Subject: New washing machine for small machined parts

Hello,

We are a welding and machine shop that builds equipment for machining firms. We want to offer a washing machine for baskets of small turned and milled parts, using water-based cleaner only. We expect to build 30 a year, at no more than €110,000 each. That volume won't pay for dies or moulds, and machining hours are our bottleneck.

Parts arrive oily, with chips in blind threads. They must leave clean, rinsed, protected against rust and dry, at seven baskets an hour. The baths should reach 65 °C from 15 °C within two and a half hours.

The lidded baskets are 530 long, 370 wide and 208 mm high, and weigh up to 70 kg full. One short end has a flat handle, 90 wide and 8 thick, standing out 55 with its middle 182 above the base. Its slot is 74 wide and runs from 15 to 47 mm off the basket's wall. Trolleys bring the baskets at a height of 850 mm. The operator shouldn't have to push a basket into the machine or reach inside.

The floor space is 5.2 m along the loading side by 4.9 m deep, loading area included, with 2.7 m of headroom. Our lift truck carries 4 tonnes, so the empty machine must weigh less. The hall supplies 400 V three-phase at 100 A, air at 6 bar and water at 3 bar.

If a bath tank leaks empty, the liquid must stay within the machine. If power or air fails, nothing may drop and no hot bath may run out at the operator. Chips, waste oil and cleaner are dealt with daily, and all of that should be done from the loading side.

European machinery safety rules apply, and EN 1717 for the fresh water.

Regards

## Design

**Seven baskets an hour, with blind threads**

Seven an hour leaves 514 s for each basket, handling included. Blind threads set the method: spray alone can't reach their bottoms, and a basket that lies still keeps its chips and water. The load must be flooded, shaken loose, turned over and dried by more than warm air.

**One chamber or a row of stations**

A row of wash, rinse, preserve and dry stations would work on several baskets at once. But each would need its own basket drive, and a hoist would have to fit under 2.7 m. The price decides for one chamber, to which the liquids come in turn.

One tank, refilled for each stage, loses on time. Heating a 283 l chamber fill by 50 K takes 283 × 4.19 × 50 / 55 kW = 18 min. So three tanks keep wash, rinse and preserving baths hot. Filled to 1020 mm, each holds 0.64 × 0.79 × 1.02 m = 516 l. Even a brim-full chamber leaves 233 l behind, about 460 mm deep. Pipes, strainer and standpipe take some of that, but the low-level switch sits at 340 and the heaters at 225.

Pumps of 18 m³/h fill the chamber in under a minute. The same flow feeds ten jets of 30 l/min.

**A turning basket sets the chamber's bore**

The basket rides in a cradle 520 mm across. From the axis outward come 260 of cradle, 21 of clearance, a 48 ultrasonic rod and 21 to the wall: 350, hence a 700 bore. Four 1.5 kW rods give 6000 / 283 = 21 W per litre.

The door is in front, so the shaft enters from the rear. Two 6210 bearings carry it, with centres 100 apart. Any tilt there grows nearly eightfold at the cradle's front ring, which must line up with the incoming basket. The ring therefore also runs on two PEEK rollers.

If all 70 kg slid against one long side, the torque would be 687 N × 0.185 m = 127 N m. The gear motor gives 75 N m at 45 rpm; a 15:57 chain makes that 285 N m before losses, at 11.8 rpm. A tapered air-driven pin locks the cradle level for loading.

**Drying under vacuum, and what the shell must bear**

Hot air alone leaves water in blind holes. After the hot air, an oil-sealed vane pump draws the chamber towards 0.1 bar absolute, where water boils at about 46 °C. A condenser and a 90 l collector keep most of that water out of the pump.

The shell is rolled from 6.35 mm stainless 304. For a plain tube the buckling pressure is 0.92·E·(t/R)^2.5·R/L, or about 38 bar. The ports lower that, but the load is only 1 bar. The 25.4 mm rear cover sees about 1.24 × 0.1 × (350/25.4)² = 24 N/mm², roughly double at its central hole; 304 yields at about 210.

**A door with 163 mm to move in**

Only 163 mm lie between the front panel and the chamber's face, so a 500 mm hinged door has no room to swing. The door rises 350 mm instead, and its carriage then clears the basket's lid by 72.

Air-applied clamps would let go when the air fails. Four spring-applied cylinders press with 4 × 1200 = 4800 N, and air only releases them. I estimate that the 10 mm seal cord takes 4000 N at 15 % squeeze. A bath up to the flood sensor pushes with 0.148 m² × 2.9 kPa = 430 N. A rod lock holds the raised door.

**Getting the basket in without hands**

Rollers at 850 mm meet the trolleys. Five of the 28 are motor rollers, 450 apart, so a 530 mm basket wholly on the conveyor always lies on one. They can't run through the chamber's door, so a rodless air cylinder with a 900 stroke does the last part. A finger drops into the handle's slot and pushes or pulls.

The tunnel is aluminium profile with polycarbonate panes, and a light curtain guards its mouth. The curtain's field is 405 mm from the loader's slide, for 2000 mm/s × 0.2 s = 400 mm. The slide's cable chain loops out towards it. With two spare links at each end the loop would come within 363 mm, 37 too near. So the chain has one spare link at each end, and both ends are fixed 20 mm further in, which keeps the loop 414 mm away.

**Three baths through shared pipes**

Shared headers save pipe and valves, but leftovers would mix the baths. After each bath the supply header drains into the chip strainer, and a diaphragm pump that can run dry sends the rest to the right tank. Bag filters clean the supply. A floating skimmer and a plate separator take oil off the wash bath.

Bath heaters, air heater and ultrasonics add up to 55.2 + 9 + 6 = 70 kW, while 100 A gives √3 × 400 × 100 = 69 kW. The controller therefore sheds heaters and holds the demand under 65 kW; 67 would be too much, since the phases aren't loaded evenly.

**A frame that is also the catch tub**

A stainless frame would resist splashes, but the price speaks against it. Mild steel tube, painted, carries the machine, and most of what touches the baths is 304. Floor plates welded inside the base beams make a tub of 7.97 m² with a rim 135 mm high. One tank's 516 l would stand 65 mm deep in it if it were empty, and about 75 mm with the other tanks standing in the liquid.

**Making thirty a year**

- Tube is sawn, sheet is laser-cut or punched and folded, and most joints are welded or screwed. No piece needs its own die or mould.
- Machining goes where sealing and running need it. The chamber is welded and stress-relieved first; then its door face, rear flange and grooves are cut, so that welding can't warp them.
- Like pieces share a drawing. All three front tank walls have the skimmer's hole, and two are plugged.
- Pumps, valves, cylinders, heaters, ultrasonics, conveyor rollers and switchgear are bought.

**Order of assembly**

Base, chamber stand and frame are welded first. The chamber enters from the rear. Cover, bearings and cradle are built aside and slide in after it. The chamber door and mist box follow, then tanks, pumps, filters and headers. Next come condenser, oil separator, dryer, vacuum pump and vents. Panels, conveyor, guard and cabinet close the machine; the service doors are hung last.

**Check against the brief**

- Cleanliness, rust protection and dryness: to be tested with blind-threaded parts.
- Seven baskets an hour: not shown. If all three baths flood the chamber, filling (57 s), emptying at 35 m³/h (29 s) and pumping back the last 18 l (36 s) take 3 × 122 = 366 of the 514 s. Washing, drying and handling must fit into the other 148 s, so a full time plan has to be worked out, then tested. If it doesn't fit, the residue pump must be larger, which saves at most 108 s, or fewer baths may flood the chamber.
- Heating to 65 °C: 516 × 4.19 × 50 / 18.4 kW = 1.6 h before losses, against 2.5 h. Met by calculation.
- Basket and trolley: met for true baskets. The track leaves 1 mm a side and 2 above the lid, and the raised finger clears the lid by 4, so bent baskets will jam. The buyer must be asked how far the baskets in use stray from true, and the gaps widened to suit.
- No pushing in or reaching inside: met, once the operator has slid the basket off the trolley onto the first motor roller, some 290 mm along the conveyor.
- Floor space: met for the machine, 4.65 × 4.35 m with hinges and conveyor, doors shut. The 0.55 m left in front is short of a basket with its handle, 0.585 m, so a trolley at the conveyor's end will stand partly outside the space. Opened for repairs, the rear doors swing out another 1.2 m. With the loading area counted in, the target is missed, so the buyer must be asked whether trolley and doors may use floor beyond it.
- Headroom: met, 2.42 m of the 2.7 m at the exhaust fan.
- Mass under 4 t: estimated at 3.5 t dry, to be weighed. The truck needs forks about 2.2 m long to reach under both long beams, and must carry the load's centre some 1.1 m out. Rated for 4 t at the usual 0.5 m, with its front axle about 0.5 m behind the forks' heel, it would hold only 4 × 1.0 / 1.6 = 2.5 t there and could tip. The machine must therefore be moved on jacks and skates, or by a truck whose load chart shows the weighed mass at 1.1 m.
- Electrical supply: to be tested, with the controller shedding heaters down to 65 kW. Four ultrasonic generators can't share three phases evenly, so at 67 kW one phase would carry 61 kW / (√3 × 400 V) + 3 kW / 230 V = 101 A. At 65 kW it would still carry 85 + 13 = 98 A, so the current in each phase must be measured. Air and water connect at the pressures given.
- Leaking tank: met by volume. At 75 mm the liquid would wet the lowest 20 mm of the bath pumps' motors, 10 mm of the drain pump's and some 30 mm of the skimming pump's, and enter the blower's intake. A leak sensor stops the pumps and the blower long before.
- Power or air failure: it isn't shown that the spring clamps hold. The sum leaves some 370 N to spare at the seal, under a tenth of their force, and rests on my estimate for the cord. The cord's force must be measured, and stronger springs or a softer cord chosen if it is higher; the clamps and the door's rod lock are to be tested. Missed for the loader's finger in mid-stroke: it locks only at its end, so it can sink by up to 40 mm. Its cylinder needs a spring-applied rod lock that grips anywhere, like the door's; the room for it has to be worked out. The model doesn't have it yet, and the machine can't be released without it.
- Daily care from the loading side: met. Strainer, oil can and cleaner are reached through the front doors, with their middles at most 0.4 m in. The strainer's lid has four M12 bolts, and its service door opens only while the neighbouring one is shut.
- Machinery safety: missed for one leaf of the front doors, as told below; the rest is to be tested, once the risk assessment and the safety circuits' performance levels have been worked out. The curtain has only 5 mm in hand, so the stopping time must be measured. If it is over 0.2 s, the curtain must move out, with the gap behind it closed. The oil can comes out daily through the left pair of front doors, where a key lock alone wouldn't do: a sensor under the top rail sees the leaf that opens first, and stops the machine as those of the other two daily doors do. It doesn't see the other leaf, which is bolted from within and opened only for service. Left open while the first is shut, that leaf wouldn't keep the machine from starting, so this hazard stays open: before release the leaf needs a sensor of its own on the safety relay, which isn't in the model yet.
- EN 1717: the tanks' water falls in 70 mm above the overflow's crown, against twice the 10 mm inlet bore; to be confirmed with the overflow running. The condenser's cooling line has no such gap, so a BA backflow preventer comes with each machine. It is fitted level in the hall's pipe just before the inlet, over a drain, and takes about 1 bar of the 3; the cooling line needs 1.5. It guards against liquids up to category 4, so the cleaner's category must be checked.
- €110,000: not costed; the parts must be priced and the machining hours counted before release. The single chamber, painted frame, shared drawings, bought units and sparing machining serve it.

design.py (build123d, millimetres) builds the pieces and their assembly, and ends with product, the parts list, where each made piece names the folder of its shop programs. Its other words: bodies: what moves as one, the first standing still; joins: how the copies of a body hold; joints: a tree, each at 0 in the pose drawn; stops: copies that meet at the end of a range; couples: gears, screws, belts and cables; cables: drawn only; order: each copy with the way it comes from, and how far; show: about six seconds of the product at work; bends: pressed aside as the other moves; yearly: how many are made in a year; spec: the ratings, loads, sizes and flows of such a product; drives: what moves each axis; tools: tool points with their payload. Part 1 of 10:

FILE: design.py
"""Single-chamber aqueous small-parts washer: x along the loading front, y to the rear, z up."""
import math
from contextlib import contextmanager

from build123d import *


X, Y, Z = Vector(1, 0, 0), Vector(0, 1, 0), Vector(0, 0, 1)
ORIGIN, BOTH, CUT = Vector(0, 0, 0), (-1, 1), Mode.SUBTRACT
STEEL, SHEET, INOX, ALU = "mild steel S235", "steel DC01", "stainless steel 304", "aluminium 6063-T6"
RED, GREY, DARK, BLUE, YELLOW, BRIGHT = "#b8262e paint", "#a3a5a2 paint", "#3c3e3d paint", "#1f3a8a paint", "#d9b514 paint", "stainless"


def about(size, middle=0):
    return middle - size / 2, middle + size / 2


def ring_of(circle, count, start=0, z=0):
    return [Vector(circle / 2, 0, z).rotate(Axis.Z, start + 360 * k / count) for k in range(count)]


def corners(width, height, z=0):
    return [Vector(i * width / 2, j * height / 2, z) for i in BOTH for j in BOTH]


# Stock: sheet by gauge, plate by its nearest millimetre, pipes as (outside, wall)
INCH = 25.4
GA24, GA16, GA14, GA11 = 0.61, 1.52, 1.9, 3.04
THIN_BEND, CORNER_GAP = 3, 0.2  # inside radius of all sheet under 3, and the gap at the corners of pans
PL5, PL6, PL10, PL13, PL16, PL19, PL25, PL32 = 4.76, 6.35, 9.53, 12.7, 15.88, 19.05, 25.4, 31.75
TUBE_WALL, TUBE_R = 3, 4.5
DN15, DN25, DN32, DN50 = (21.3, 2.1), (33.7, 2.8), (42.4, 2.8), (60.3, 2.8)
DN100, DN150, DN200 = (114.3, 3), (165.1, 3.4), (222.25, 3.8)  # the nearest inch tubes
BEND_15, BEND_25, BEND_32 = 45, 70, 85  # centre-line radii of the small pipes
SET_IN = 0.4  # play of a nozzle in its hole
PLAY = 0.1  # of rollers and spacers
EDGE = 0.5  # chamfer of turned pieces
CORNER_XS, CORNER_S, CORNER_M, CORNER_L, CORNER_XL = 2, 3, 6, 8, 12  # corner radii of cut sheet and plate

# Screws and rod ends in whatever turns, slides or shakes are set with thread locker, pipe threads with sealant.
# Hinges, panels, trays and rails are screwed into walls and collars that hold three turns of M6.
# Fasteners by thread: pitch, clearance hole, across flats, head height, nut height, socket head and its key
PITCH = {4: 0.7, 5: 0.8, 6: 1, 8: 1.25, 10: 1.5, 12: 1.75, 16: 2, 20: 2.5}
CLEAR = {4: 4.5, 5: 5.5, 6: 6.6, 8: 9, 10: 11, 12: 13.5, 16: 18, 20: 22}
FLATS = {5: 8, 6: 10, 8: 13, 10: 16, 12: 18, 16: 24, 20: 30}
HEAD = {5: 3.5, 6: 4, 8: 5.3, 10: 6.4, 12: 7.5, 16: 10, 20: 12.5}
NUT = {5: 4.7, 6: 5.2, 8: 6.8, 10: 8.4, 12: 10.8, 16: 14.8, 20: 18}
CAP = {4: (7, 3), 5: (8.5, 4), 6: (10, 5), 8: (13, 6), 10: (16, 8), 12: (18, 10)}
HEAD_HOLE = {8: 15, 12: 20}  # a socket head passes through
G18, G14, G12, G34, G1, G2 = (9.728, 0.907), (13.157, 1.337), (20.955, 1.814), (26.441, 1.814), (33.249, 2.309), (59.614, 2.309)  # ISO 228: diameter, pitch
SENSOR, SENSOR_L, SENSOR_Z, SENSOR_GAP = (12, 1), 60, 28, 6.3  # M12 x 1 sensors: the top of their bracket and their face, above what the bracket stands on
BRACKET_NOSE, BRACKET_REACH, BRACKET_W = 14, 33, 30
REED, REED_L = 4, 25  # cylinder switches and their slots

# Base and frame
LENGTH, DEPTH, HEIGHT = 3830, 2200, 2290
BEARER_W, BEARER_H = 1.5 * INCH, 3.25 * INCH  # the nearest stock tube
BEARER_XS = [545 + 565 * k for k in range(4)]  # two more lie under the legs of the chamber's stand
BEAM_W, BEAM_H = 1.5 * INCH, 5.5 * INCH  # the nearest stock tube
RAIL_W, RAIL_H = 3.5 * INCH, 2.75 * INCH  # the nearest stock tube
POST, MULLION_D = 19 / 8 * INCH, 7 / 8 * INCH  # the nearest stock tubes
SILL, LINTEL = BEARER_H + BEAM_H, HEIGHT - RAIL_H
POST_L, MID_Z = LINTEL - SILL, (LINTEL + SILL) / 2
FLOOR = BEARER_H + PL5  # top of the catch tub's floor
FLOOR_PLATES = 3
FLOOR_W, FLOOR_D = (LENGTH - 2 * BEAM_W) / FLOOR_PLATES, DEPTH - 2 * BEAM_W
ROOF_XS = [1000, 1924.5, 2778, 3382]  # middles of the roof beams, the third only two arms
ROOF_ARM_L, LONG_ARM_L = 512, 1060
TRAY_W, TRAY_H, TRAY_Y = 300, 50, 1900  # cable trays on the roof beams
TRAY_XS, CROSS_TRAY_YS, CROSS_TRAY_BOLTS = (75, ROOF_XS[3] - 150), (140, TRAY_Y + TRAY_W / 2), (560, 1490)
TRAY_L = (TRAY_XS[1] - TRAY_XS[0]) / 2  # two like lengths
TRAY_TURN, TRAY_SLOT, TRAY_SLOT_PITCH = 340, (30, 8), (250, 100)  # rim left off where the cables turn; slots for cable ties
FRONT_TRAY_W, FRONT_TRAY_Y, FRONT_TRAY_END, FRONT_TRAY_BOLT_X = 100, 700, ROOF_XS[1] - 14, -28  # over the pumps; its bolts from the beams' middles
FRONT_TRAY_BOLTS = [Vector(x + FRONT_TRAY_BOLT_X, FRONT_TRAY_Y, HEIGHT + GA16) for x in ROOF_XS[:2]]
FRAME_STUD, TRAY_BOND = Vector(LENGTH - RAIL_W / 2, 520, HEIGHT), Vector(140, FRONT_TRAY_Y, HEIGHT + GA16)  # earth points of frame and catch tub, and of the front tray
PLUG_HOLE, BEAM_PLUGS, RAIL_PLUGS = 25, [(1050, 85), (1916, 85)], [(1022, 35)]  # along, above the tube's underside
PAD_L, PAD_W, PAD_HOLES = 240, 50.8, 190  # tapped pads on the floor
DECK = FLOOR + PL13  # top of the pads
TUB_DRAIN, LEAK_AT = Vector(2740, 2080, FLOOR), Vector(2400, 2080, FLOOR)

# Work axis
AXIS_X, AXIS_Z, LOAD_Z = 2980, 955, 850
GUARD_W, GUARD_BAR, GUARD_BOLT_ZS = 880, 40, (900, 1900)

# Bays, by the middles of their mullions as seen from outside
FRONT_MULLIONS = [1150, 1940, *about(GUARD_W - GUARD_BAR, AXIS_X)]
END_MULLIONS = [DEPTH / 2]
REAR_MULLIONS = [POST / 2 + (LENGTH - POST) * k / 3 for k in (1, 2)]
FRONT_BAYS, END_BAYS, REAR_BAYS = [
    [(a + POST / 2, b - POST / 2) for a, b in zip([POST / 2, *middles], [*middles, whole - POST / 2])]
    for middles, whole in ((FRONT_MULLIONS, LENGTH), (END_MULLIONS, DEPTH), (REAR_MULLIONS, LENGTH))]

# Doors and panels
DOOR_GAP, DOOR_SEAM, DOOR_D = 3, 14, 22
DOOR_H = POST_L - 2 * DOOR_GAP
HINGE, HINGE_T, HINGE_HOLES, HINGE_ZS = 45, 5.5, 29, (-888, 0, 888)
HINGE_IN = (HINGE_HOLES - DOOR_GAP) / 2  # screws from the edge of post or leaf
HINGE_SCREW_ZS = [z + side * HINGE_HOLES / 2 for z in HINGE_ZS for side in BOTH]
LOCK_Z, LOCK_IN, LOCK_HOLE, CAM_REACH, CAM_GRIP, CAM_T = 995, 45, 22.5, 68, 22.5, 4
OPEN_ANGLE, AJAR_ANGLE, SINGLE_SWING, STRAINER_SWING = 82.5, 2, 150, 177
PANEL_SCREW_Y, SHIM_W = 12, 18  # fixed panels have the doors' gap, shimmed at each screw to the welded frame
STOP_BAR, STOP_L = 12.7, 60
COLLAR_H = 1.5  # drawn and tapped collars for the hinge screws
BOLT_D, BOLT_HOLE, BOLT_IN, BOLT_Y, BOLT_ZS, BOLT_LIFT = 8, 8.5, 18, 39.3, (30, 130), 20  # drop bolts of the plain leaves, from the leaf's lower free corner
BOLT_GUIDE_D, BOLT_GUIDE_W = BOLT_Y + 10, 22
PANEL_GROMMET, PANEL_GROMMET_D = Vector(AXIS_X + 90, 0, 1195), 40
MOUTH_W, MOUTH_R, MOUTH_ZS = 520, 10, (756, 1145)  # loading opening
POST_HOLE, POST_CABLE = 10, (25, 2160)  # along the front, height
LABEL_W, LABEL_H, LABEL_Z = 62, 80, 1071

# Flanges to EN 1092-1 PN16, types 11 and 01: rim, thickness, face to pipe end, hub, raised face, bolt circle, bolts, thread
FLANGE_50, FLANGE_150 = (165, 18, 45, 74, 102, 125, 4, 16), (285, 24, 5, None, None, 240, 8, 20)
FLANGE_T, FLANGE_H = FLANGE_50[1:3]
GASKET, GASKET_FREE = 2, 2.5  # squeezed by a fifth
WAFER = 43  # EN 558 face to face, DN50
TEE, ELBOW, BEND_R = 64, 76, 120  # EN 10253 fittings, and the radius of DN50 pipe bends
NOZZLE_L, TANK_NOZZLE_L, COUPLING_L = 70, 100, 60
SOCKET_L, SOCKET_1, SOCKET_2 = 40, 13 / 8 * INCH, 2.75 * INCH
PROP, PROP_WALL, FOOT_W = 50.8, 4, 80  # tube posts under vessels, and their foot plates

# Work chamber
SHELL_BORE, FACE_Y, SHELL_END = 700, 165, 900
SHELL_OD, SHELL_Y = SHELL_BORE + 2 * PL6, FACE_Y + PL25
BACK_Y = SHELL_END + 2 * PL25
COVER_D, COVER_BOLTS, COVER_SEAL = 820, ring_of(785, 16, 11.25), (730, 7)
DOWEL, DOWELS, DOWEL_HOLES = (10, 50), ring_of(785, 2), (9.98, 10.1)  # they centre the cover: reamed tight in the welded flange, free in the cover
DOWEL_SLOT = 13  # the cover's second hole is so long toward the first, so their spacing may stray by 1.5
FRONT_W, TONGUE_W, FRONT_TOP, SHOULDER_ZS = 780, 670, 1530, (200, 300)
OPENING, SEAL_LINE = (440, 286, 20), (470, 314, 36)  # width, height, corner radius
SEAL_CORD, SEAL_GROOVE = 10, (13, 8.5)  # the groove's floor and depth, cut after welding; squeezed by 15 %, the cord takes 4000 N of the clamps' 4800; a full bath pushes with 430
SEAL_FLANK, SEAL_ENTRY, SEAL_ENTRY_R = 14, 14, 4  # along the straights the flanks lean in to a mouth of 8.8, which keeps the cord; the corners are plain, and so much more, to let the cutter in
HOT_AIR_Y, VACUUM_Y, VENT_Y, DRAIN_Y = 400, 625, 830, 400
PORT_Z = AXIS_Z + 345  # inner ends of the top nozzles
JACKET_T, JACKET_L, JACKET_ARC, JACKET_STRIPS = 19, 158, 156, (4, 3)  # on the right they end before the overflow
STAND_BAR, STAND_W, STAND_Z, STAND_YS, STAND_TIE_ZS = 50.8, 660, 520, (75, 1070), (440, 300)
STAND_XS = about(STAND_W, AXIS_X)
FOOT_YS, FOOT_L, FOOT_HOLES = (FACE_Y + PL25 / 2, 856), 120, 84
SOLE, SADDLE_TOP = STAND_Z + PL13 - AXIS_Z, -220  # underside of front plate and saddle, and the top of that, from the axis
SPRAY_X, SPRAY_Z, SPRAY_Y, MANIFOLD_Y, MANIFOLD_XS = 220, 220, 260, 1060, (-300, 270)
SPRAY_L = MANIFOLD_Y - 23 - SPRAY_Y
JET_YS = [60 + 115 * k for k in range(5)]
SONIC_PORTS = ring_of(610, 6)[:4]
SENSOR_PORTS = [*[Vector(x, -300) for x in about(230)], Vector(0, 325)]  # flood and pressure at the top; empty at the bottom, 180 under the door's sill
RELIEF_PORT, RELIEF_L = Vector(0, -310), 100  # an overfill shuts the vent valve; then a pump's whole flow leaves here at 0.13 bar, and the door lifts at 0.33
SLING_HOLE, SLING_EAR, SLING_SPAN = 30, 70, 400
BLIND = 19  # tapped holes that must not open the chamber
CHAMBER_BOND = Vector(250, PL25 / 2, FRONT_TOP - AXIS_Z)  # earth screw in the front plate's top edge

# Basket and cradle
BASKET_L, BASKET_W, BASKET_H, BASKET_Y, HANDLE_Z = 530, 370, 208, 290, 1032
LOOP_L, LOOP_SLOT = 55, (15, 47)  # the handle and the slot in it, from the basket's wall
BUFFER, BUFFER_STUD, BUFFERS = (30, 15), 10, [Vector(x, 88) for x in about(320)]  # on the disc; they take a full basket's 2.4 J in 3 of travel
CRADLE_D, RING_Y, DISC_Y = 520, 205, BASKET_Y + BASKET_L + BUFFER[1]
BASKET_R, WINDOW_W, WINDOW_SILL = 8, 374, AXIS_Z - LOAD_Z + 1.5  # the ring's sill carries a nose-heavy basket on to the first track roller
TRACK_X, TRACK_BAR, TRACK_ROLLER, TRACK_STUD = BASKET_W / 2 + 1, 50.8, 30, 12
TRACK_Z, TRACK_YS = AXIS_Z - LOAD_Z + TRACK_ROLLER / 2, [250 + 130 * k for k in range(5)]
IDLER_D, IDLER_L, IDLER_PIN, IDLER_LEAD = 60, 39.5, 16, (55, 8)  # IDLER_LEAD: the taper up which the cradle's ring slides
IDLERS = [Vector(0, 0, -(CRADLE_D + IDLER_D) / 2).rotate(Axis.Y, a) for a in (-40, 40)]
HUB_D, HUB_T, HUB_PILOT, HUB_BOLTS = 125, 15, 50, ring_of(98, 6)
DISC_HOLE, DISC_HOLES = 110, ring_of(300, 6)
CATCH_W, CATCH_BOLTS = 60, [Vector(208, y) for y in about(32)]
CATCH_REACH = BASKET_Y - RING_Y - PL16
CATCH_LINE = [(8, CATCH_REACH + 10), (-8, CATCH_REACH - 5), (6, 0), (36, 0)]  # ramp, nose and foot, from the basket's side; it lets go at 30 N

# Bearing cartridge and chain drive, along the shaft from the cover's outer face
BEARING, BEARING_ZS, BEARING_FIT = (50, 90, 20), (30, 130), 0.01  # 6210, sealed and greased for life, on a k5 seat, in an H7 bore
INNER_SHOULDER, OUTER_SHOULDER, LEAK_ROOM = 59, 80, 60  # each shoulder touches one ring only
SHOULDER_RING, SHAFT_RELIEF, RELIEF_RAMP, THREAD_CREST = (62, 3), 49.7, 3, 49.97  # DIN 988 ring behind the inner bearing; the shaft between the seats, and over its 6g thread
SHAFT_NECK, THREAD_L, PILOT_L, SHAFT_TAP, CAP_TAP, WASHER_D = 46, 15, 8, 34, 20, 56
CARTRIDGE_L, CARTRIDGE_D, CARTRIDGE_FLANGE, CARTRIDGE_PILOT = 150, 130, (190, 22), 100
CARTRIDGE_BOLTS, CAP_BOLTS, CAP_T, WEEP_HOLE, SHAFT_THREAD = ring_of(162, 6), ring_of(110, 4, 45), PL10, 6, (50, 1.5)
SEAL_SHAFT, SEAL_SEAT, SEAL_L, SEAL_SHOULDER, CARTRIDGE_SEAL = 55, (75, 12), 35, 68, (115, 4)  # EN 12756 size 55
SEAL_RING, SEAL_BELLOWS, SEAL_GRIP = (70, 10), (60, 28), 1.2  # diameter and length; the rubber of cup and bellows is so much too tight
SEAL_NOSE, SEAL_Z = 65, 3 - PL25  # SEAL_Z: the sliding faces
RETAINER, RETAINER_SCREWS, RETAINER_TAP = (CARTRIDGE_PILOT - 1, 67), ring_of(86, 4, 45), 12  # it holds the seat against the vacuum, and comes off with the cartridge
JACK_HOLES = ring_of(162, 2, 30)  # two M10 push the cartridge off; the seal's head then passes the cover's bore
WHEEL_BORE, WHEEL_Z, WHEEL_L, KEY = 40, 175, 35, (12, 8, 32, 5)  # DIN 6885: width, height, length, depth in the shaft; 104 N/mm2 at 270 N m
CHAIN_PITCH, CHAIN_ROLLER, CHAIN_LINKS, TOOTH_W, WHEEL_TEETH, PINION_TEETH = 15.875, 10.16, 88, 9.1, 57, 15  # ISO 606 10B-1
CHAIN_SPAN, CHAIN_Y = 398.5, BACK_Y + WHEEL_Z + TOOTH_W / 2
GEAR_H, GEAR_SHAFT, GEAR_HOLES = 90, (25, 50), [Vector(-x, y) for x in (25, 155) for y in about(110)]
GEAR_AT = Vector(AXIS_X + CHAIN_SPAN, BACK_Y + WHEEL_Z + 1 + GEAR_SHAFT[1], AXIS_Z - GEAR_H)
PEDESTAL, PEDESTAL_Y, GUARD_SCREWS = 69.85, 110, [Vector(x, 16) for x in about(200)]
MOTOR_FOOT_W, MOTOR_FOOT_XS = 45, (STAND_XS[1], LENGTH - BEAM_W - PAD_W / 2)  # a bearer and the base beam take the chain's pull of 1900 N
MOTOR_PLATE, TAKE_UP, GEAR_FOOT_T = (240, 200), 16, 16
CASE_XS, CASE_D, CASE_ZS, INDEX_R = (-CHAIN_SPAN - 175, 120), 64, (-85, 260), 100  # chain guard, from the motor's place
CASE_SLOT, CASE_NOTCH, INDEX_AT = CARTRIDGE_D + 10, 166, Vector(-CHAIN_SPAN, 0, GEAR_H + INDEX_R)
CASE_FOOT, CASE_TONGUE = 28, 50
PIN_AT, PIN_D, PIN_TIP, PIN_STROKE = Vector(-120, 0), 16, (8, 7), 20  # the index pin catches the wheel within 1.9 degrees and holds it level; PIN_TIP: its taper
PIN_THREAD, PIN_NOSE, PIN_BODY, PIN_PISTON, PIN_EAR = (24, 1.5), 22, (34, 75), (40, 52), 50

# Chamber door
GATE, CARRIAGE, CARRIAGE_Y = (500, 340, 25), (560, 350, 6), 123
GATE_T = PL19 - 0.8  # the door is ground flat on both sides
LIFT, CLAMP_TRAVEL, LIFT_Y = 350, 8, CARRIAGE_Y + PL13 / 2  # raised, the door lays the whole seal bare
CLAMPS, CLAMP_BOLTS, CLAMP_L = [Vector(p.X, 0, p.Y) for p in corners(340, 210)], [Vector(p.X, 0, p.Y) for p in corners(56.5, 56.5)], 62
GUIDE_BAR, GUIDE_X, GUIDE_L, GUIDE_Z, GUIDE_BOLT_X, GUIDE_BOLT_ZS = 63.5, 265, 730, 1135, 303, (-315, -105, 105, 315)
GUIDE_GROOVE = (PL13 + 0.4, CARRIAGE[0] / 2 + 0.3 - GUIDE_X)  # width, depth
GUIDE_HOLE = 15  # room to set the side play, and for the warm acetal to grow by 1.7 at each end
LUG, LUG_H, LIFT_BOLTS, LIFT_SPIGOT, ROD_THREAD = 38.1, 32, corners(56.5, 56.5), 45, (16, 1.5)  # ISO 15552 size 63
BRACKET_BOLTS = [Vector(x, FACE_Y + PL25 / 2 - LIFT_Y) for x in about(130)]
LIFT_BRACKET, LIFT_BRACKET_Y, LIFT_BRACKET_TAP = (170, 110), 12, 28
CARRIAGE_WINDOW, ROD_HOLE, ROD_TAP, EYE_TAP, STRIP_W = (220, 170, 20), 17, 14.5, 18, 50
CLAMP_W, LIFT_W, LIFT_CAP, LIFT_SLOT_Y, ROD_LOCK = 76, 70, 75, -16, 90  # bodies of the cylinders
LIFT_PISTON = (ROD_LOCK + 45, ROD_LOCK + 75)
LIFT_PORTS, LIFT_THROTTLE = [Vector(0, LIFT_CAP / 2, ROD_LOCK + z) for z in (LIFT + 103, 18)], (22, 42)  # a speed control's size and height
CLAMP_GRIP, CLAMP_TEE, CLAMP_TEE_L = 48, Vector(0, CLAMP_W / 2 + 14, 16), 36  # under the clamps' screws; the push-in tee on their port

# Three flood tanks of 517 l, with places counted from the middle of a tank's floor
TANK_W, TANK_D, TANK_H, TANK_PITCH, TANK_Y = 650, 800, 1200, 730, 1600
TANKS = [Vector(430 + TANK_PITCH * k, TANK_Y, DECK + PL5) for k in range(3)]
TANK_EAR, TANK_BOLTS, LAGGING = 65, corners(400, TANK_D + 90), 25
PUMP_H, PUMP_OUT, PUMP_FEET = 140, Vector(0, -115, 330), (-115, -340)  # axis height; discharge face and feet from the suction face
PUMP_Z, PUMP_BOLTS, PUMP_FOOT_T = DECK + PUMP_H, [Vector(x, y) for y in PUMP_FEET for x in about(PAD_HOLES)], 10
SUCTION, SKIMMER = Vector(-40, -TANK_D / 2, PUMP_H - PL5), Vector(-250, -TANK_D / 2, 800)
SUCTION_REACH, BALL_VALVE, BALL_D, LEVER_Z, LEVER_L = 142, (110, 70, 150), 82, 118, 140  # hand valve between tank and pump: body diameter, body length, whole length
OVERFLOW = Vector(110, -TANK_D / 2, 1090)  # it spills into the catch tub; fresh water falls in from 70 above its crown, an air gap to EN 1717
HEATER_PORTS = [Vector(x, TANK_D / 2, 225) for x in (-190, -10)]
PROBE_PORT, COCK_PORT, *LEVEL_PORTS = [Vector(x, TANK_D / 2, z) for x, z in ((110, 290), (240, 45), (-100, 340), (-100, 1020))]  # flooding the chamber draws the bath down to 440
RETURN_PORT, BREATHER, FILLER, MAKE_UP, MIST_RETURN, DRIP_RETURN = [Vector(x, y, TANK_H - 10) for x, y in ((0, -200), (-240, -310), (-110, -340), (292, 340), (240, -340), (160, -370))]
FILLER_HOLE, TANK_BOND = 42, Vector(PL5 - TANK_W / 2, 23, TANK_H + 16)
HATCH, HATCH_Y = (480, 380, 20), 170
DROP_W, DROP_D, DROP_L, DROP_X = 60, 30, 1950, -310  # upright cable duct behind each tank, and its back
DROP_Y = TANK_D / 2 + TANK_EAR + DROP_W / 2  # it stands clear of the hot wall, and the lagging slides in behind it
LID_LAP, LID_H, TANK_LEDGE, WALL_IN, LAGGING_GAP = 20, 20, 8, 5, 6  # WALL_IN: nozzles and sockets reach so far through a wall
HANDLE, HANDLE_ROD, HANDLE_BEND = [(-60, 0, 0), (-60, 0, 45), (60, 0, 45), (60, 0, 0)], 3 / 8 * INCH, 16

# Bag filters, strainer and headers
FILTER_X, FILTER_Y, FILTER_Z, FILTER_L = 340, TANK_Y - TANK_D / 2 - SUCTION_REACH + PUMP_OUT.Y, 430, 950
FILTER_IN_Z, FILTER_SEAT_Z, SUPPLY_Z, POT_PORT = 1300, 1230, 520, 100  # POT_PORT: inner end of a side nozzle from the pot's axis
POT_RING, POT_BOLTS, POT_SEAL = 290, ring_of(262, 4, 45), (220, 5)
LID_PORTS = [X * x for x in about(110)]
POT_MOUTH, POT_LEDGE, SEAT_BORE, NECK_Z = 210, 4, 170.5, PUMP_Z + 87.5  # POT_LEDGE: a flat end stands out for its fillet weld
STRAINER_XS, STRAINER_OUT_X = (2800, 3150), 3095
CHUTE_D, CHUTE_TOP, FILTER_DRAIN = 114, 86, Vector(0, -80)  # the chip basket's chute ends 1.5 under the drain neck
VALVE_STACK = 2 * FLANGE_H + WAFER
SUPPLY_Y = FILTER_Y - POT_PORT - NOZZLE_L - VALVE_STACK - TEE
RISER_X = TANKS[2].X + FILTER_X + TEE + NOZZLE_L + ELBOW
RETURN_Y, RETURN_Z = TANK_Y + RETURN_PORT.Y, TANKS[0].Z + RETURN_PORT.Z + TANK_NOZZLE_L + VALVE_STACK + TEE
PUMP_TOP = DECK + PUMP_OUT.Z
DISCHARGE_PIPE = [(SUCTION.X, FILTER_Y, PUMP_TOP), (SUCTION.X, FILTER_Y, FILTER_IN_Z), (FILTER_X - POT_PORT, FILTER_Y, FILTER_IN_Z)]
SUPPLY_PIPE = [(RISER_X, SUPPLY_Y + ELBOW, SUPPLY_Z), (RISER_X, MANIFOLD_Y, SUPPLY_Z), (RISER_X, MANIFOLD_Y, AXIS_Z + SPRAY_Z), (AXIS_X + MANIFOLD_XS[0], MANIFOLD_Y, AXIS_Z + SPRAY_Z)]
RETURN_PIPE = [(TANKS[2].X + TEE, RETURN_Y, RETURN_Z), (STRAINER_OUT_X, RETURN_Y, RETURN_Z), (STRAINER_OUT_X, RETURN_Y, PUMP_TOP)]
DRAIN_PIPE_YS = (DRAIN_Y + POT_PORT + NOZZLE_L + VALVE_STACK, RETURN_Y + PUMP_OUT.Y)

# Flooded, the chamber overflows into a standpipe that lets the air rise out (0.25 m/s), and through its own valve to the drain pump: 18 m3/h stand 100 over the sill,
# 40 over the turning basket and 45 under the flood sensor. The drain pump's inverter holds the level in the standpipe, or while spraying in the chamber's bottom
SPILL_AT, WIDE_ELBOW, REDUCER_L, OVERFLOW_BEND = Vector(AXIS_X, DRAIN_PIPE_YS[0] + TEE, AXIS_Z + 235), 152, 140, 100
SPILL_XS, STANDPIPE_FOOT, STANDPIPE_PORT = (140, 360), 660, Vector(DN150[0] / 2 - 7, 0, 45)  # SPILL_XS: the nozzle's ends, from the axis
STANDPIPE_AT, STANDPIPE_L = Vector(AXIS_X + SPILL_XS[1] + WIDE_ELBOW, SPILL_AT.Y, STANDPIPE_FOOT), SPILL_AT.Z - WIDE_ELBOW - STANDPIPE_FOOT
OVERFLOW_TEE = Vector(STRAINER_OUT_X, SPILL_AT.Y, PUMP_Z)
OVERFLOW_PIPE = [STANDPIPE_AT - Z * (REDUCER_L + NOZZLE_L), (STANDPIPE_AT.X, SPILL_AT.Y, PUMP_Z), OVERFLOW_TEE + X * (TEE + VALVE_STACK)]

# After each bath the supply header drains into the strainer, the return riser falls back into it, and a diaphragm pump
# sends these 18 l to the bath's own tank. The condensate takes the same way once the chamber is vented
HEADER_DRAIN, OUTLET_H, OUTLET_BORE = Vector(RISER_X - ELBOW - NOZZLE_L / 2, SUPPLY_Y, SUPPLY_Z), 55, 25
NECK_PORTS = [Vector(AXIS_X - 52, DRAIN_Y, z) for z in (415, 545)]  # from the supply header, and from the collector
SUMP_PORT, DRY_RUN_PORT, GAUGE_PORT = Vector(0, -95), Vector(0, 40), Vector(-60, -25)  # in the strainer's end, from its middle
SUMP_VALVE_OUT, SUMP_VALVE_L = Vector(30, 0, 38), 150
RESIDUE_AT, RESIDUE_IN, RESIDUE_OUT, RESIDUE_AIR = Vector(3380, DRAIN_Y, FLOOR), Vector(0, 70, PUMP_H + SUMP_PORT.Y), Z * 240, Vector(0, -50, 130)

# Skimming pump, step and canister inside the single door
SKIM_PUMP, SKIM_STUB, SKIM_OUT, SKIM_FOOT = Vector(1443, 150, DECK + 100), 130, Vector(15, 0, 196), Vector(222, 95, -100)
THROTTLE, THROTTLE_Z = (18.5, 7.5), -20  # disc and hole: the slow pump's 0.1 bar lift 5 l/min to the separator at under 3 m/s, so the oil stays in drops over 60 microns
STEP_AT, STEP_W, STEP_D, STEP_T, STEP_LEG, STEP_WALL, STEP_MESH = Vector(1740, 275, 335), 440, 450, 25, 25.4, 2, (13, 13)
CAN, CAN_AT, OIL_CAN_AT, CAN_NECK = (290, 240, 420), Vector(2116, 238, FLOOR), Vector(1030, 325, FLOOR), Vector(95, -25, 448)
CAN_MOUTH, LANCE_H = 30, 24  # hole in the cap; height of the suction lance's head
DOSING_AT, DOSING_H, DOSING_HEAD = Vector(1350, 420, FLOOR), 190, Vector(87, 0, 130)

# Oil separator, with places counted from the middle of its underside
SEPARATOR, SEPARATOR_AT, SEPARATOR_BAFFLE_X, DOSING_X = (600, 340, 280), Vector(560, 230, 1400), -140, -230
BAFFLE_ZS, PACK_X, SEPARATOR_LID, DOSING_HOLE = (70, 270), 90, (SEPARATOR[0] + 16, SEPARATOR[1] + 10), 6.6
FEED_PORT, OIL_PORT, CLEAN_PORT = [Vector(x, SEPARATOR[1] / 2 - 8, z) for x, z in ((260, 235), (-80, 215), (TANKS[0].X + FILLER.X - SEPARATOR_AT.X, 195))]
NIPPLE_L = 60
SKIM_START, FEED_END, CLEAN_START = TANKS[0] + SKIMMER - Y * (SOCKET_L - WALL_IN + NIPPLE_L), SEPARATOR_AT + FEED_PORT, SEPARATOR_AT + CLEAN_PORT
SKIM_PIPE = [SKIM_START, SKIM_START - Y * 150, (SKIM_START.X, SKIM_START.Y - 150, SKIM_PUMP.Z), (SKIM_START.X, SKIM_PUMP.Y, SKIM_PUMP.Z), SKIM_PUMP - X * SKIM_STUB]
FEED_Z = SKIM_PUMP.Z + SKIM_OUT.Z
FEED_PIPE = [SKIM_PUMP + SKIM_OUT - X * 16, (FEED_END.X, SKIM_PUMP.Y, FEED_Z), (FEED_END.X, FEED_END.Y + 100, FEED_Z), FEED_END + Y * 100, FEED_END]
CLEAN_PIPE = [CLEAN_START, (CLEAN_START.X, TANK_Y + FILLER.Y, CLEAN_START.Z), TANKS[0] + FILLER]

# Shelf and vacuum set
HANGER, HANGER_END = 1.75 * INCH, 22  # the nearest stock tube
SHELF_YS, SHELF_Z, SHELF_LIP, SHELF_XS = (88, 491), 1622, 60, (1882, 2800)
HANGER_XS, SHELF_BOLT_Z = (ROOF_XS[1] - (RAIL_W - HANGER) / 2, ROOF_XS[2]), SHELF_Z - 35
VACUUM_PUMP, MOUNT_H = Vector(1900, 355, 1775), 25  # middle of the fan cowl's face
VACUUM_FEET = [Vector(x, y, SHELF_Z + MOUNT_H - VACUUM_PUMP.Z) for x in (300, 680) for y in (-170, 95)]
VACUUM_POT, VACUUM_OUT, VACUUM_EYE = Vector(385, 75, 135), Vector(710, 10, 55), Vector(285, 50, 152)  # inlet pot, exhaust stub and lifting eye, from that point
CONDENSER, CONDENSER_TOP, CONDENSER_IN_Z = Vector(2480, VACUUM_Y, 1385), 1740, 1540  # middle of the flanged joint
CONDENSER_PORT, SUCTION_STUB = 75, 90  # inner end of the inlet nozzle from the axis; stub on the pump's inlet pot
COIL_TAILS, COIL_TUBE = [Vector(x, 48) for x in about(60)], 7 / 8 * INCH  # the stock copper tube, nominal size 3/4; coil and valves are bought for it
COIL_RING, COIL_WALL, COIL_BORE, COIL_L, COIL_ZS = (12, 18), 1.5, 19, 310, [-40 - 28 * k for k in range(10)]  # the vapour passes between the rings
VACUUM_BEND = [(AXIS_X, VACUUM_Y, PORT_Z), (AXIS_X, VACUUM_Y, CONDENSER_IN_Z), (CONDENSER.X + CONDENSER_PORT + NOZZLE_L + VALVE_STACK, VACUUM_Y, CONDENSER_IN_Z)]
SUCTION_WAY = Vector(1, 1).normalized()
SUCTION_PIPE = [(CONDENSER.X, CONDENSER.Y, CONDENSER_TOP), (CONDENSER.X, CONDENSER.Y, VACUUM_PUMP.Z + VACUUM_POT.Z), VACUUM_PUMP + VACUUM_POT + SUCTION_WAY * SUCTION_STUB]
WATER_TUBE, COIL_END, COIL_SOCKET, WATER_VALVE_L = (COIL_TUBE, 1.5), (26, 35), 20, 50  # COIL_END: diameter and height
WATER_TOP = Vector(CONDENSER.X, CONDENSER.Y, CONDENSER_TOP + COIL_END[1] - COIL_SOCKET) + COIL_TAILS[0]
WATER_XS, WATER_ZS, WATER_Y = (2315, 1948), (1860, 1592, 1465, 1350), 560  # it passes behind the shelf's hanger, and is cranked forward over the collector
WATER_VALVE, WATER_VALVE_TURN = Vector(1788, 432, 1232), -104  # the upper pipe's end in it
WATER_PIPE = [WATER_TOP, (WATER_TOP.X, WATER_TOP.Y, WATER_ZS[0]), *[(WATER_XS[0], WATER_TOP.Y, z) for z in WATER_ZS[:2]],
              *[(WATER_XS[1], WATER_Y, z) for z in WATER_ZS[1:3]], (WATER_VALVE.X, WATER_VALVE.Y, WATER_ZS[3]), WATER_VALVE]
ACTUATOR, ACTUATOR_AT, ACTUATOR_CAP, ACTUATOR_BOLT = (58, 54, 108), Vector(62, 0, -WATER_VALVE_L / 2), 13, 4
ACTUATOR_PORTS = [ACTUATOR_AT + Vector(0, y, ACTUATOR[2] / 2 + ACTUATOR_CAP) for y in about(24)]
ACTUATOR_BOLTS = [ACTUATOR_AT + p for p in corners(32, 28, -ACTUATOR[2] / 2)]
AIR_ELBOW = Vector(20, 0, 14)  # the tube's socket, from the port

# Collector: a vacuum receiver of 90 l with a hopper bottom, on its stand, with places counted from the middle of its underside
COLLECTOR_AT, COLLECTOR_W, COLLECTOR_D, COLLECTOR_H = Vector(2166, 640, 730), 830, 290, 505
HOPPER_FLAT, HOPPER_SLOPE, COLLECTOR_EAVES = 110, 35, 20
COLLECTOR_FACE = COLLECTOR_D / 2 + PL6  # the outside of its walls
LEDGE, LEDGE_ZS = 1.25 * INCH, (376, 440)  # tubes across both walls
STAY, STAYS = 0.75 * INCH, [Vector(x, 0, 320) for x in about(280)]  # with the ledges they keep the walls under 100 N/mm2 at 0.9 bar from outside
COLLECTOR_DRAIN, COLLECTOR_FULL = Vector(0, -80, PL6), Vector(-228, -COLLECTOR_FACE, 230)  # it drains after each batch; if not, a float switch stops the vacuum pump at 27 l
LEG, LEG_XS, LEG_Y = (2 * INCH, 1.5 * INCH), about(530), -118
REAR_UPRIGHT = Vector(175, COLLECTOR_FACE + LEDGE + LEG[0] / 2)  # against the rear ledges
LEG_FOOT, LEG_PAD_SHIFT = DECK + PL10 - COLLECTOR_AT.Z, (18, -20)  # LEG_PAD_SHIFT: in y, of the front legs' pads and the upright's
LEG_RAIL_H, LEG_RAIL_TOP = 2.75 * INCH, -164
SIDE_RAIL_L, SIDE_RAIL_ZS = 180, (-245, 0)
UPRIGHT, UPRIGHT_TIE_Z = Vector(LEG_XS[1] + LEG[1], -245, 440), 295  # the middle of its top; the tab that ties it to the wall

# Cooling water inlet on the stand's rail: pressure reducer, strainer and stop cock, from right to left
REDUCER_AT, REDUCER_OUT, REDUCER_IN, REDUCER_GAUGE = Vector(2082, WATER_VALVE.Y, 655), -X * 32, Y * 85, Z * 70
WATER_STRAINER_L, WATER_COCK_L, STAND_TAB = 62, 42, (70, 25)  # STAND_TAB: its width, and its end beyond the hole
WATER_FEED_END, WATER_FEED_KNEE = REDUCER_AT + REDUCER_OUT - X * (WATER_STRAINER_L + WATER_COCK_L), (1868, 1060)
WATER_FEED = [WATER_VALVE - Z * WATER_VALVE_L, (WATER_VALVE.X, WATER_VALVE.Y, WATER_FEED_KNEE[1]), (WATER_FEED_KNEE[0], WATER_VALVE.Y, REDUCER_AT.Z), WATER_FEED_END]

# Vent header, mist box and fan
VENT_TEE = Vector(VACUUM_PUMP.X + VACUUM_OUT.X, 580, 2110)
SLEEVE_XS, SLEEVE_T = (1885, 2150), 13
HOOK_BOLTS = [Vector(0, VENT_TEE.Y + y, LINTEL + RAIL_H / 2) for y in about(30, -25)]
HOOK_W, HOOK_NECK_Z, HOOK_HEAD, HOOK_TOP = 22, 70, (5, 105), HEIGHT - VENT_TEE.Z - 15
BREATHER_PIPE = [(0, VENT_TEE.Y + TEE, VENT_TEE.Z), (0, TANK_Y + BREATHER.Y, VENT_TEE.Z), (0, TANK_Y + BREATHER.Y, TANKS[0].Z + BREATHER.Z + TANK_NOZZLE_L)]
EXHAUST_STUB = VACUUM_PUMP + VACUUM_OUT
EXHAUST_TEE = Vector(VENT_TEE.X, VENT_TEE.Y, EXHAUST_STUB.Z)  # the pump blows in from the side, through a flap and over a weir; condensate falls past it to a drain
FLAP_L, FLAP_BODY = EXHAUST_TEE.Y - TEE - GA11 - EXHAUST_STUB.Y, (84, 25, 95)  # FLAP_BODY: diameter, from and to
MIST, MIST_AT = (556, 650, 505), Vector(3108, 885, 1680)  # middle of the underside
MIST_STUDS, MIST_IN, FAN_Y, FAN_BOLTS = corners(608, 610), Vector(-178, -MIST[1] / 2, 260), -245, corners(130, 130)
MIST_TOP, MIST_EAVES, FAN_BORE = (MIST[0] + 96, MIST[1] + 20), 52, 122  # MIST_EAVES: the lid's rims hang down so far
MIST_SLOT, MIST_SLOTS, MIST_SLOT_PITCH, MIST_SLOT_Z = (90, 8), 16, 25, 120  # the fan draws the housing's steam through these, at 7 m/s
MIST_DRAIN, WEIR_BORE = Vector(-228, 210, GA16), 38  # condensate runs back to the wash tank, not into the chamber or the vacuum pump
MIST_RIM, MIST_SILL = 30, 15  # the back is a pan that comes out for cleaning the demister; a sill keeps the condensate from it
MIST_DECK_Z, MIST_DECK_RIM, MIST_WINDOW, DEMISTER = 340, 20, 200, (230, 50)  # the pad lies over the deck's window, where the air rises at 2 m/s
MIST_SCREWS = [Vector(0, MIST[1] / 2 - 11, z) for z in about(330, MIST[2] / 2)]
HOSE_END = MIST_AT + MIST_IN - Y * 35
HOSE_SIZE, HOSE_RISE, HOSE_BEND, HOSE_RIB, HOSE_RIB_PITCH, HOSE_CUFF = (DN50[0] + 7, 3.5), 136, 50, (1.5, 4), 20, 24  # HOSE_RIB: height and width
HOSE_ARCH = Vector(135, -175, 52)  # from the tee it arches forward and down, round the shelf's hanger
VENT_HOSE = [VENT_TEE + Z * 38, VENT_TEE + Z * HOSE_RISE, VENT_TEE + HOSE_ARCH, (HOSE_END.X, VENT_TEE.Y + HOSE_ARCH.Y, HOSE_END.Z), HOSE_END]
VALVE_TOP = PORT_Z + NOZZLE_L + VALVE_STACK

# Fresh water manifold on a rear mullion, with places counted from its inlet
WATER_BAR, WATER_AT, WATER_BORE = (POST, 2 * INCH, 280), Vector(LENGTH - REAR_MULLIONS[0] - 4, DEPTH - MULLION_D - INCH, 1750), 20
WATER_PORTS = [Vector(4 - WATER_BAR[0] / 2, 0, -z) for z in (40, 126, 212, 169, 255)]  # three valves, so far apart that each can be screwed in; the condenser's feed and return
WATER_BOLTS = [Vector(22, -WATER_BAR[1] / 2, -z) for z in (45, 195)]
WATER_PILOT = 19  # core of the G1/2 ports
HOSE_D, TAIL_L, WELD_END = 19, 32, 28  # water hose, its barbed tails, and the plain end of those that are welded in
DRAIN_HOSE, DRAIN_BORE, SPILL_HOSE = (33, 25), 22, (68, 60)  # outside and inside; DRAIN_BORE: through the tails of the first

# Hot-air dryer
BLOWER_AT, BLOWER_HOLES, BLOWER_FEET, BLOWER_OUT = Vector(3600, 1120, DECK), 260, about(PAD_HOLES, -185), Vector(-60, -400, 48)
BLOWER_H, BLOWER_FOOT_T, BLOWER_IN = 175, 8, Vector(-BLOWER_OUT.X, -294, BLOWER_OUT.Z)
AIR_HEATER_ZS, AIR_X = (750, 1400), BLOWER_AT.X + BLOWER_OUT.X
HEATER_LUGS, HEATER_POST_END = [Vector(0, -95, z) for z in (140, 300)], 30
COLD_AIR_PIPE = [BLOWER_AT + BLOWER_OUT, (AIR_X, HOT_AIR_Y, DECK + BLOWER_OUT.Z), (AIR_X, HOT_AIR_Y, AIR_HEATER_ZS[0])]
HOT_AIR_PIPE = [(AXIS_X, HOT_AIR_Y, VALVE_TOP), (AXIS_X, HOT_AIR_Y, VALVE_TOP + 240), (AIR_X, HOT_AIR_Y, VALVE_TOP + 240), (AIR_X, HOT_AIR_Y, AIR_HEATER_ZS[1])]

# Conveyor, guard and loader
TUNNEL_L, BED_Z, TUNNEL_Z, HOOD_D, HOOD_Z = 1500, 760, 1300, 300, 2045
BED_W, BED_END, ROLLER_D, ROLLER_SHAFT, ROLLER_YS = 400, 50, 38, 11, [25 - 75 * k for k in range(28)]
ROLLER_Z, ROLLER_COLLAR = LOAD_Z - ROLLER_D / 2, (54, 3)  # a collar at each end guides the basket: its diameter and the lead of its flank
DRIVEN_YS, SET_DOWN = ROLLER_YS[1::6], 640  # a basket always lies on a motor roller; SET_DOWN: the length outside the guard
BED_START, BED_L = -TUNNEL_L - SET_DOWN, SET_DOWN + TUNNEL_L + BED_END
BED_H, BED_FLANGE, DRIP_H = LOAD_Z - 8 - BED_Z, 30, 30  # the rollers stand proud of the sides
BED_WINDOW, BED_WINDOW_Z, BED_WINDOW_PITCH, BED_WINDOWS = (190, 24, CORNER_M), 46, 225, 9
END_BAR, STOP_PIN, STOP_HOLE, STOP_GRIP = 38.1, (16, 50), 16.5, (32, 60)  # the stop pin is drawn when a trolley stands at the end
STOP_PIN_AT = Vector(AXIS_X, BED_START + END_BAR / 2, LOAD_Z - 5)
TRESTLE_BAR, TRESTLE_W, TRESTLE_YS, LEG_Z = 38.1, 600, (-90, 90 - TUNNEL_L), 60
SLOT_W, PANE_T, PANE_R, PANE_IN, BAR_STAGGER, BAR_SUNK = 8.2, 8, 2, 11.5, 15, 16.5  # slot I8, with 1.5 for a warm pane to grow; crossing joints lie staggered so that their screws pass
SLOT_LIP, CORE_TAP, BAR_SEAT = 4.5, 22, 14.3  # the counterbore takes an M8 button head
SLOT_DEPTH, SLOT_ROOM, SLOT_FLOOR, BAR_R, BAR_CORE = 12.25, (20, 2), 8.5, 4, 6.8
CROSS_L, SIDE_L = GUARD_W - 2 * GUARD_BAR, TUNNEL_L - 2 * GUARD_BAR
LOW_Z, HIGH_Z, HOOD_Y = BED_Z + GUARD_BAR / 2, TUNNEL_Z - GUARD_BAR / 2, GUARD_BAR / 2 - HOOD_D

HOOD_BAR_ZS, ROOF_BAR_YS = (TUNNEL_Z + GUARD_BAR / 2 + BAR_STAGGER, HOOD_Z - GUARD_BAR / 2), (-1125, -320)
CURTAIN, CURTAIN_GRIP, CURTAIN_ZS = 30, 20, (846, 1226)  # its field of 320 begins 18 over the rollers' collars, 405 before the loader's slide: 2000 mm/s times 0.2 s, ISO 13855
INLET_W, INLET_TOP, INLET_FOOT, TUNNEL_TOP = 440, 1085, BED_Z + 5, TUNNEL_Z + 2.5 * PL5
LOADING_STOP = Vector(-320, 60, TUNNEL_TOP)  # the emergency stop stands on the tunnel's roof, above and behind the curtain's field
CURTAIN_LEADS = [Vector(x, -PL5, TUNNEL_Z - GUARD_BAR - 4) for x in about(CROSS_L - 20)]
SKIRT_H, SKIRT_XS = GUARD_BAR + BAR_STAGGER, about(600)  # it shuts the step between the tunnel's roof and the hood
ACCESS_W, ACCESS_H, ACCESS_Z = SIDE_L - 2 * DOOR_GAP, HIGH_Z - LOW_Z - GUARD_BAR - 2 * DOOR_GAP, (LOW_Z + HIGH_Z) / 2  # the tunnel's right side is a door
ACCESS_LIGHT = 172  # two uprights part two narrow panes off the door's latch end
ACCESS_BAR_YS = [(ACCESS_W - GUARD_BAR - TUNNEL_L) / 2 - k * (ACCESS_LIGHT + GUARD_BAR) for k in (2, 1)]
ACCESS_RAIL_Y = GUARD_BAR - (ACCESS_W + TUNNEL_L) / 2  # where its rails begin
ACCESS_PANE = ACCESS_BAR_YS[0] - GUARD_BAR / 2 - ACCESS_RAIL_Y
ACCESS_HINGE, ACCESS_PIVOT, ACCESS_HINGE_HOLES, ACCESS_HINGE_ZS = (30, 60, 5), 14, about(30), about(300, ACCESS_Z)  # a wing's width, height and thickness; the pin from the face
SLOT_PITCH, ACCESS_GRIP = GUARD_BAR + DOOR_GAP, 14  # from a post's slot to the door's; what the interlock's screws clamp
INTERLOCK, INTERLOCK_Z, INTERLOCK_HOLES, KEEPER_HOLES = (30, 110, 25), 1170, about(84), about(30)
INTERLOCK_LEAD = Vector(AXIS_X + GUARD_W / 2 + 65, 0, INTERLOCK_Z + 100)  # its grommet in the narrow panel
STROKE, FINGER_RANGE, SLIDE_Y, SLIDE_X, RODLESS = 900, (-40, 0), -1035, -75, 52
SLIDE_Z, LOADER_PORTS, CHECK_H = TUNNEL_Z - GUARD_BAR - RODLESS / 2, [Vector(RODLESS / 2, STROKE + 107, z) for z in about(26)], 36
ARM_Z, ARM_W, ARM_HEEL, FINGER_D, FINGER_L = 1091, 50.8, 48, 12.7, 16  # raised, the finger clears the basket's lid by 4 and the arm the chamber's opening by 7
FINGER_TIP, FINGER_GAP = (4.7, 7), 1  # its taper finds a slot that is 4 off; the cylinder meets its own stop with the basket 1 short of the cradle's buffers
ARM_TIP, FINGER_PLAY = BASKET_Y - LOOP_SLOT[0] - FINGER_GAP - STROKE - SLIDE_Y, LOOP_SLOT[1] - LOOP_SLOT[0] - FINGER_D
PICK_UP, BASKET_RUN = STROKE + FINGER_GAP - FINGER_PLAY / 2, BASKET_Y - STOP_PIN_AT.Y - STOP_GRIP[0] / 2  # the basket's way from the cradle: to under the finger, and to the stop pin
CREEP_RUN, STOP_LEAD = 60, 5  # the first sensor slows the rollers to 40 mm/s; the second stops them, so much early for the basket's round corner and 1.2 of overrun
BASKET_SENSOR = Vector(AXIS_X - TRACK_X - 2, BASKET_Y + BASKET_L - PICK_UP - STOP_LEAD, LOAD_Z + BASKET_H - 16)  # the second's face, at the basket's closed rim
SENSOR_TAB, SENSOR_EDGE, SENSOR_HOLES, SHAFT_WINDOW = (CREEP_RUN + 34, 240), 20, [ORIGIN, -X * CREEP_RUN], 20  # SHAFT_WINDOW: a notch for the end of a roller's shaft
LIFTER_PISTON, LIFTER_PORTS, LIFTER_THROTTLE = (75, 90), [Vector(-15, 52, 20), Vector(15, 52, 108)], (9, 20)
LIFTER_Z, LIFTER_BOLTS, ARM_BOLTS = 1106, [Vector(24, p.X, p.Y + 82) for p in corners(88, 44)], [Y * y for y in about(34)]
DRAG_W, DRAG_H, DRAG_R, DRAG_PITCH, DRAG_END, DRAG_IN = 48, 23, 48, 31, 30, 20  # drag chain, 18 x 37 inside; DRAG_IN: its moving end, from the slide's middle
DRAG_AT, DRAG_BOLTS = Vector(PANEL_GROMMET.X, SLIDE_Y + DRAG_IN + STROKE / 2, 1127), [Vector(x, DRAG_END / 2) for x in about(28)]  # under its fixed end
DRAG_LOOP_Y, DRAG_TRAY_YS, DRAG_TRAY_W, DRAG_TRAY_BOLT_X = SLIDE_Y + DRAG_IN - DRAG_PITCH, (-1165, -200), 72, 55
DRAG_TRAY_RIM, DRAG_TRAY_EDGE, CARRIER_Z, CARRIER_W = 18, DRAG_TRAY_BOLT_X + 15, 48, 110
DRIP_DRAIN = Y * 820

# Control cabinet
CAB_W, CAB_D, CAB_R, CAB_TOP, PLINTH, CAB_JAMB, CAB_SWING = 800, 600, 4, 2250, 100, 50, 150
CAB_H, CAB_MID = CAB_TOP - PLINTH - 2 * GA11, (CAB_TOP + PLINTH) / 2
CAB_DOOR_W, CAB_DOOR_H = CAB_W - 2 * (CAB_JAMB + DOOR_GAP), CAB_H - 2 * DOOR_GAP
CAB_TIE_Y, CAB_TIE_ZS, CAB_FAN_ZS, FAN_CUT, ENTRY_CUT, ENTRY_X = 38, (500, 1900), (260, 1970), 224, (320, 60), -240
CAB_FAN_Y = 170  # fan below, outlet above: 180 m3/h carry off 600 W with a rise of 10 K
PANEL_AT, PANEL_SIZE, PANEL_BOLTS = Vector(185, 0, 1436), (260, 242, 30), [Vector(p.X, 0, p.Y) for p in corners(220, 200)]
STOP_AT, SWITCH_AT = Vector(-60, 0, 1380), Vector(-200, 0, 1600)
PLATE_Y, PLATE_SIZE, PLATE_BOLTS = 560, (670, 1950), [Vector(p.X, 0, p.Y + CAB_MID) for p in corners(630, 1900)]
DIN_L, DIN_ZS, DUCT_ZS, DIN_BOLT_XS = 600, (1980, 1720, 1460, 1200, 930), (1850, 1590, 1330, 1070, 790), about(570)
DUCT_PITCH, WIRE_Y, DOOR_LOOP = 12.5, PLATE_Y - 25, 120  # DOOR_LOOP: leads to the door hang so far from it and from the plate
GENERATOR_XS, GENERATOR_BOLT_ZS = [-225 + 150 * k for k in range(4)], (300, 680)
CAB_SEAL_Y, CAB_SEAL_T = DOOR_D + 4, 5.5  # the door squeezes its seal by 27 %
CAB_LOCKS = {"lower lock": CAB_MID - 850, "lock": CAB_MID, "upper lock": CAB_MID + 850}
CAB_SEAL_W, CAB_SEAL_LIP = 6, (2, 4)  # the lip lies outside the door's flange: thickness, height
CAB_OPENING, CAB_LAP = (CAB_W - 2 * CAB_JAMB - 24, CAB_H - 80, 40), 15  # CAB_LAP: of the rebate on the jambs, and of the back short of the corners
MAINS_AT, MAINS_GLAND, MAINS_D = Vector(183, 500, CAB_TOP), (50, 1.5), 33
EARTH_Z, EARTH_PITCH = 2110, 40
EARTH_XS, EARTH_BOLT_XS, DOOR_STUD = [EARTH_PITCH * k for k in range(-1, 4)], (-2 * EARTH_PITCH, 4 * EARTH_PITCH), Vector(200, GA16, 1900)  # a terminal for each conductor; two more screws hold the bar
SIDE_STUD = Vector(CAB_W / 2 - GA16, 150, EARTH_Z)  # within reach of the door
AIR_PLATE, AIR_PLATE_SIZE, AIR_BOLTS, ISLAND = Vector(LENGTH - MULLION_D, DEPTH / 2, 1630), (320, 160), about(264), (235, 110)
AIR_UNIT, AIR_GROMMET = Vector(LENGTH, 1650, 1595), Vector(LENGTH, 1430, 1595)  # the service unit hangs outside, where it can be read, drained and locked


# ---------------------------------------------------------------- features, added to the part that is being built

def facing(at, way=Z, across=None):
    """The plane through a point whose normal is way."""
    return Plane(Vector(at), x_dir=across or (Y if abs(Vector(way).X) > 0.99 else X if abs(Vector(way).X) < 0.01 else Z.cross(Vector(way))), z_dir=way)


def block(xs, ys, zs, mode=Mode.ADD):
    with Locations((min(xs), min(ys), min(zs))):
        Box(abs(xs[1] - xs[0]), abs(ys[1] - ys[0]), abs(zs[1] - zs[0]), align=Align.MIN, mode=mode)


def boss(points, way, d, length, mode=Mode.ADD):
    with Locations(*[facing(p, way).location for p in points]):
        Cylinder(d / 2, length, align=(Align.CENTER, Align.CENTER, Align.MIN), mode=mode)


def drill(points, way, d, depth):
    boss(points, way, d, depth, CUT)


def one_wall_holes(points, way, d, across):
    """For socket screws that bear on the wall at these points; their heads pass through the far wall of the tube."""
    drill(points, way, CLEAR[d], across)
    drill([Vector(p) + way * across / 2 for p in points], way, HEAD_HOLE[d], across / 2)


def hexagon(at, way, flats, length, mode=Mode.ADD):
    with BuildSketch(facing(at, way)) as section:
        RegularPolygon(flats / 2, 6, major_radius=False)
    extrude(section.sketch, length, mode=mode)


def slab(width, height, radius, depth, plane=Plane.XY, mode=Mode.ADD):
    with BuildSketch(plane) as outline:
        RectangleRounded(width, height, radius) if radius else Rectangle(width, height)
    extrude(outline.sketch, depth, mode=mode)


def prism(points, depth, plane=Plane.XY, mode=Mode.ADD):
    with BuildSketch(plane) as outline:
        Polygon(*points, align=None)
    extrude(outline.sketch, depth, dir=plane.z_dir, mode=mode)


def turned(profile, plane=Plane.XY, mode=Mode.ADD):
    """Revolves a closed profile of (diameter, height) about the plane's normal."""
    with BuildSketch(Plane(plane.origin, x_dir=plane.x_dir, z_dir=-plane.y_dir)) as half:
        Polygon(*[(d / 2, z) for d, z in profile], align=None)
    revolve(half.sketch, Axis(plane.origin, plane.z_dir), mode=mode)
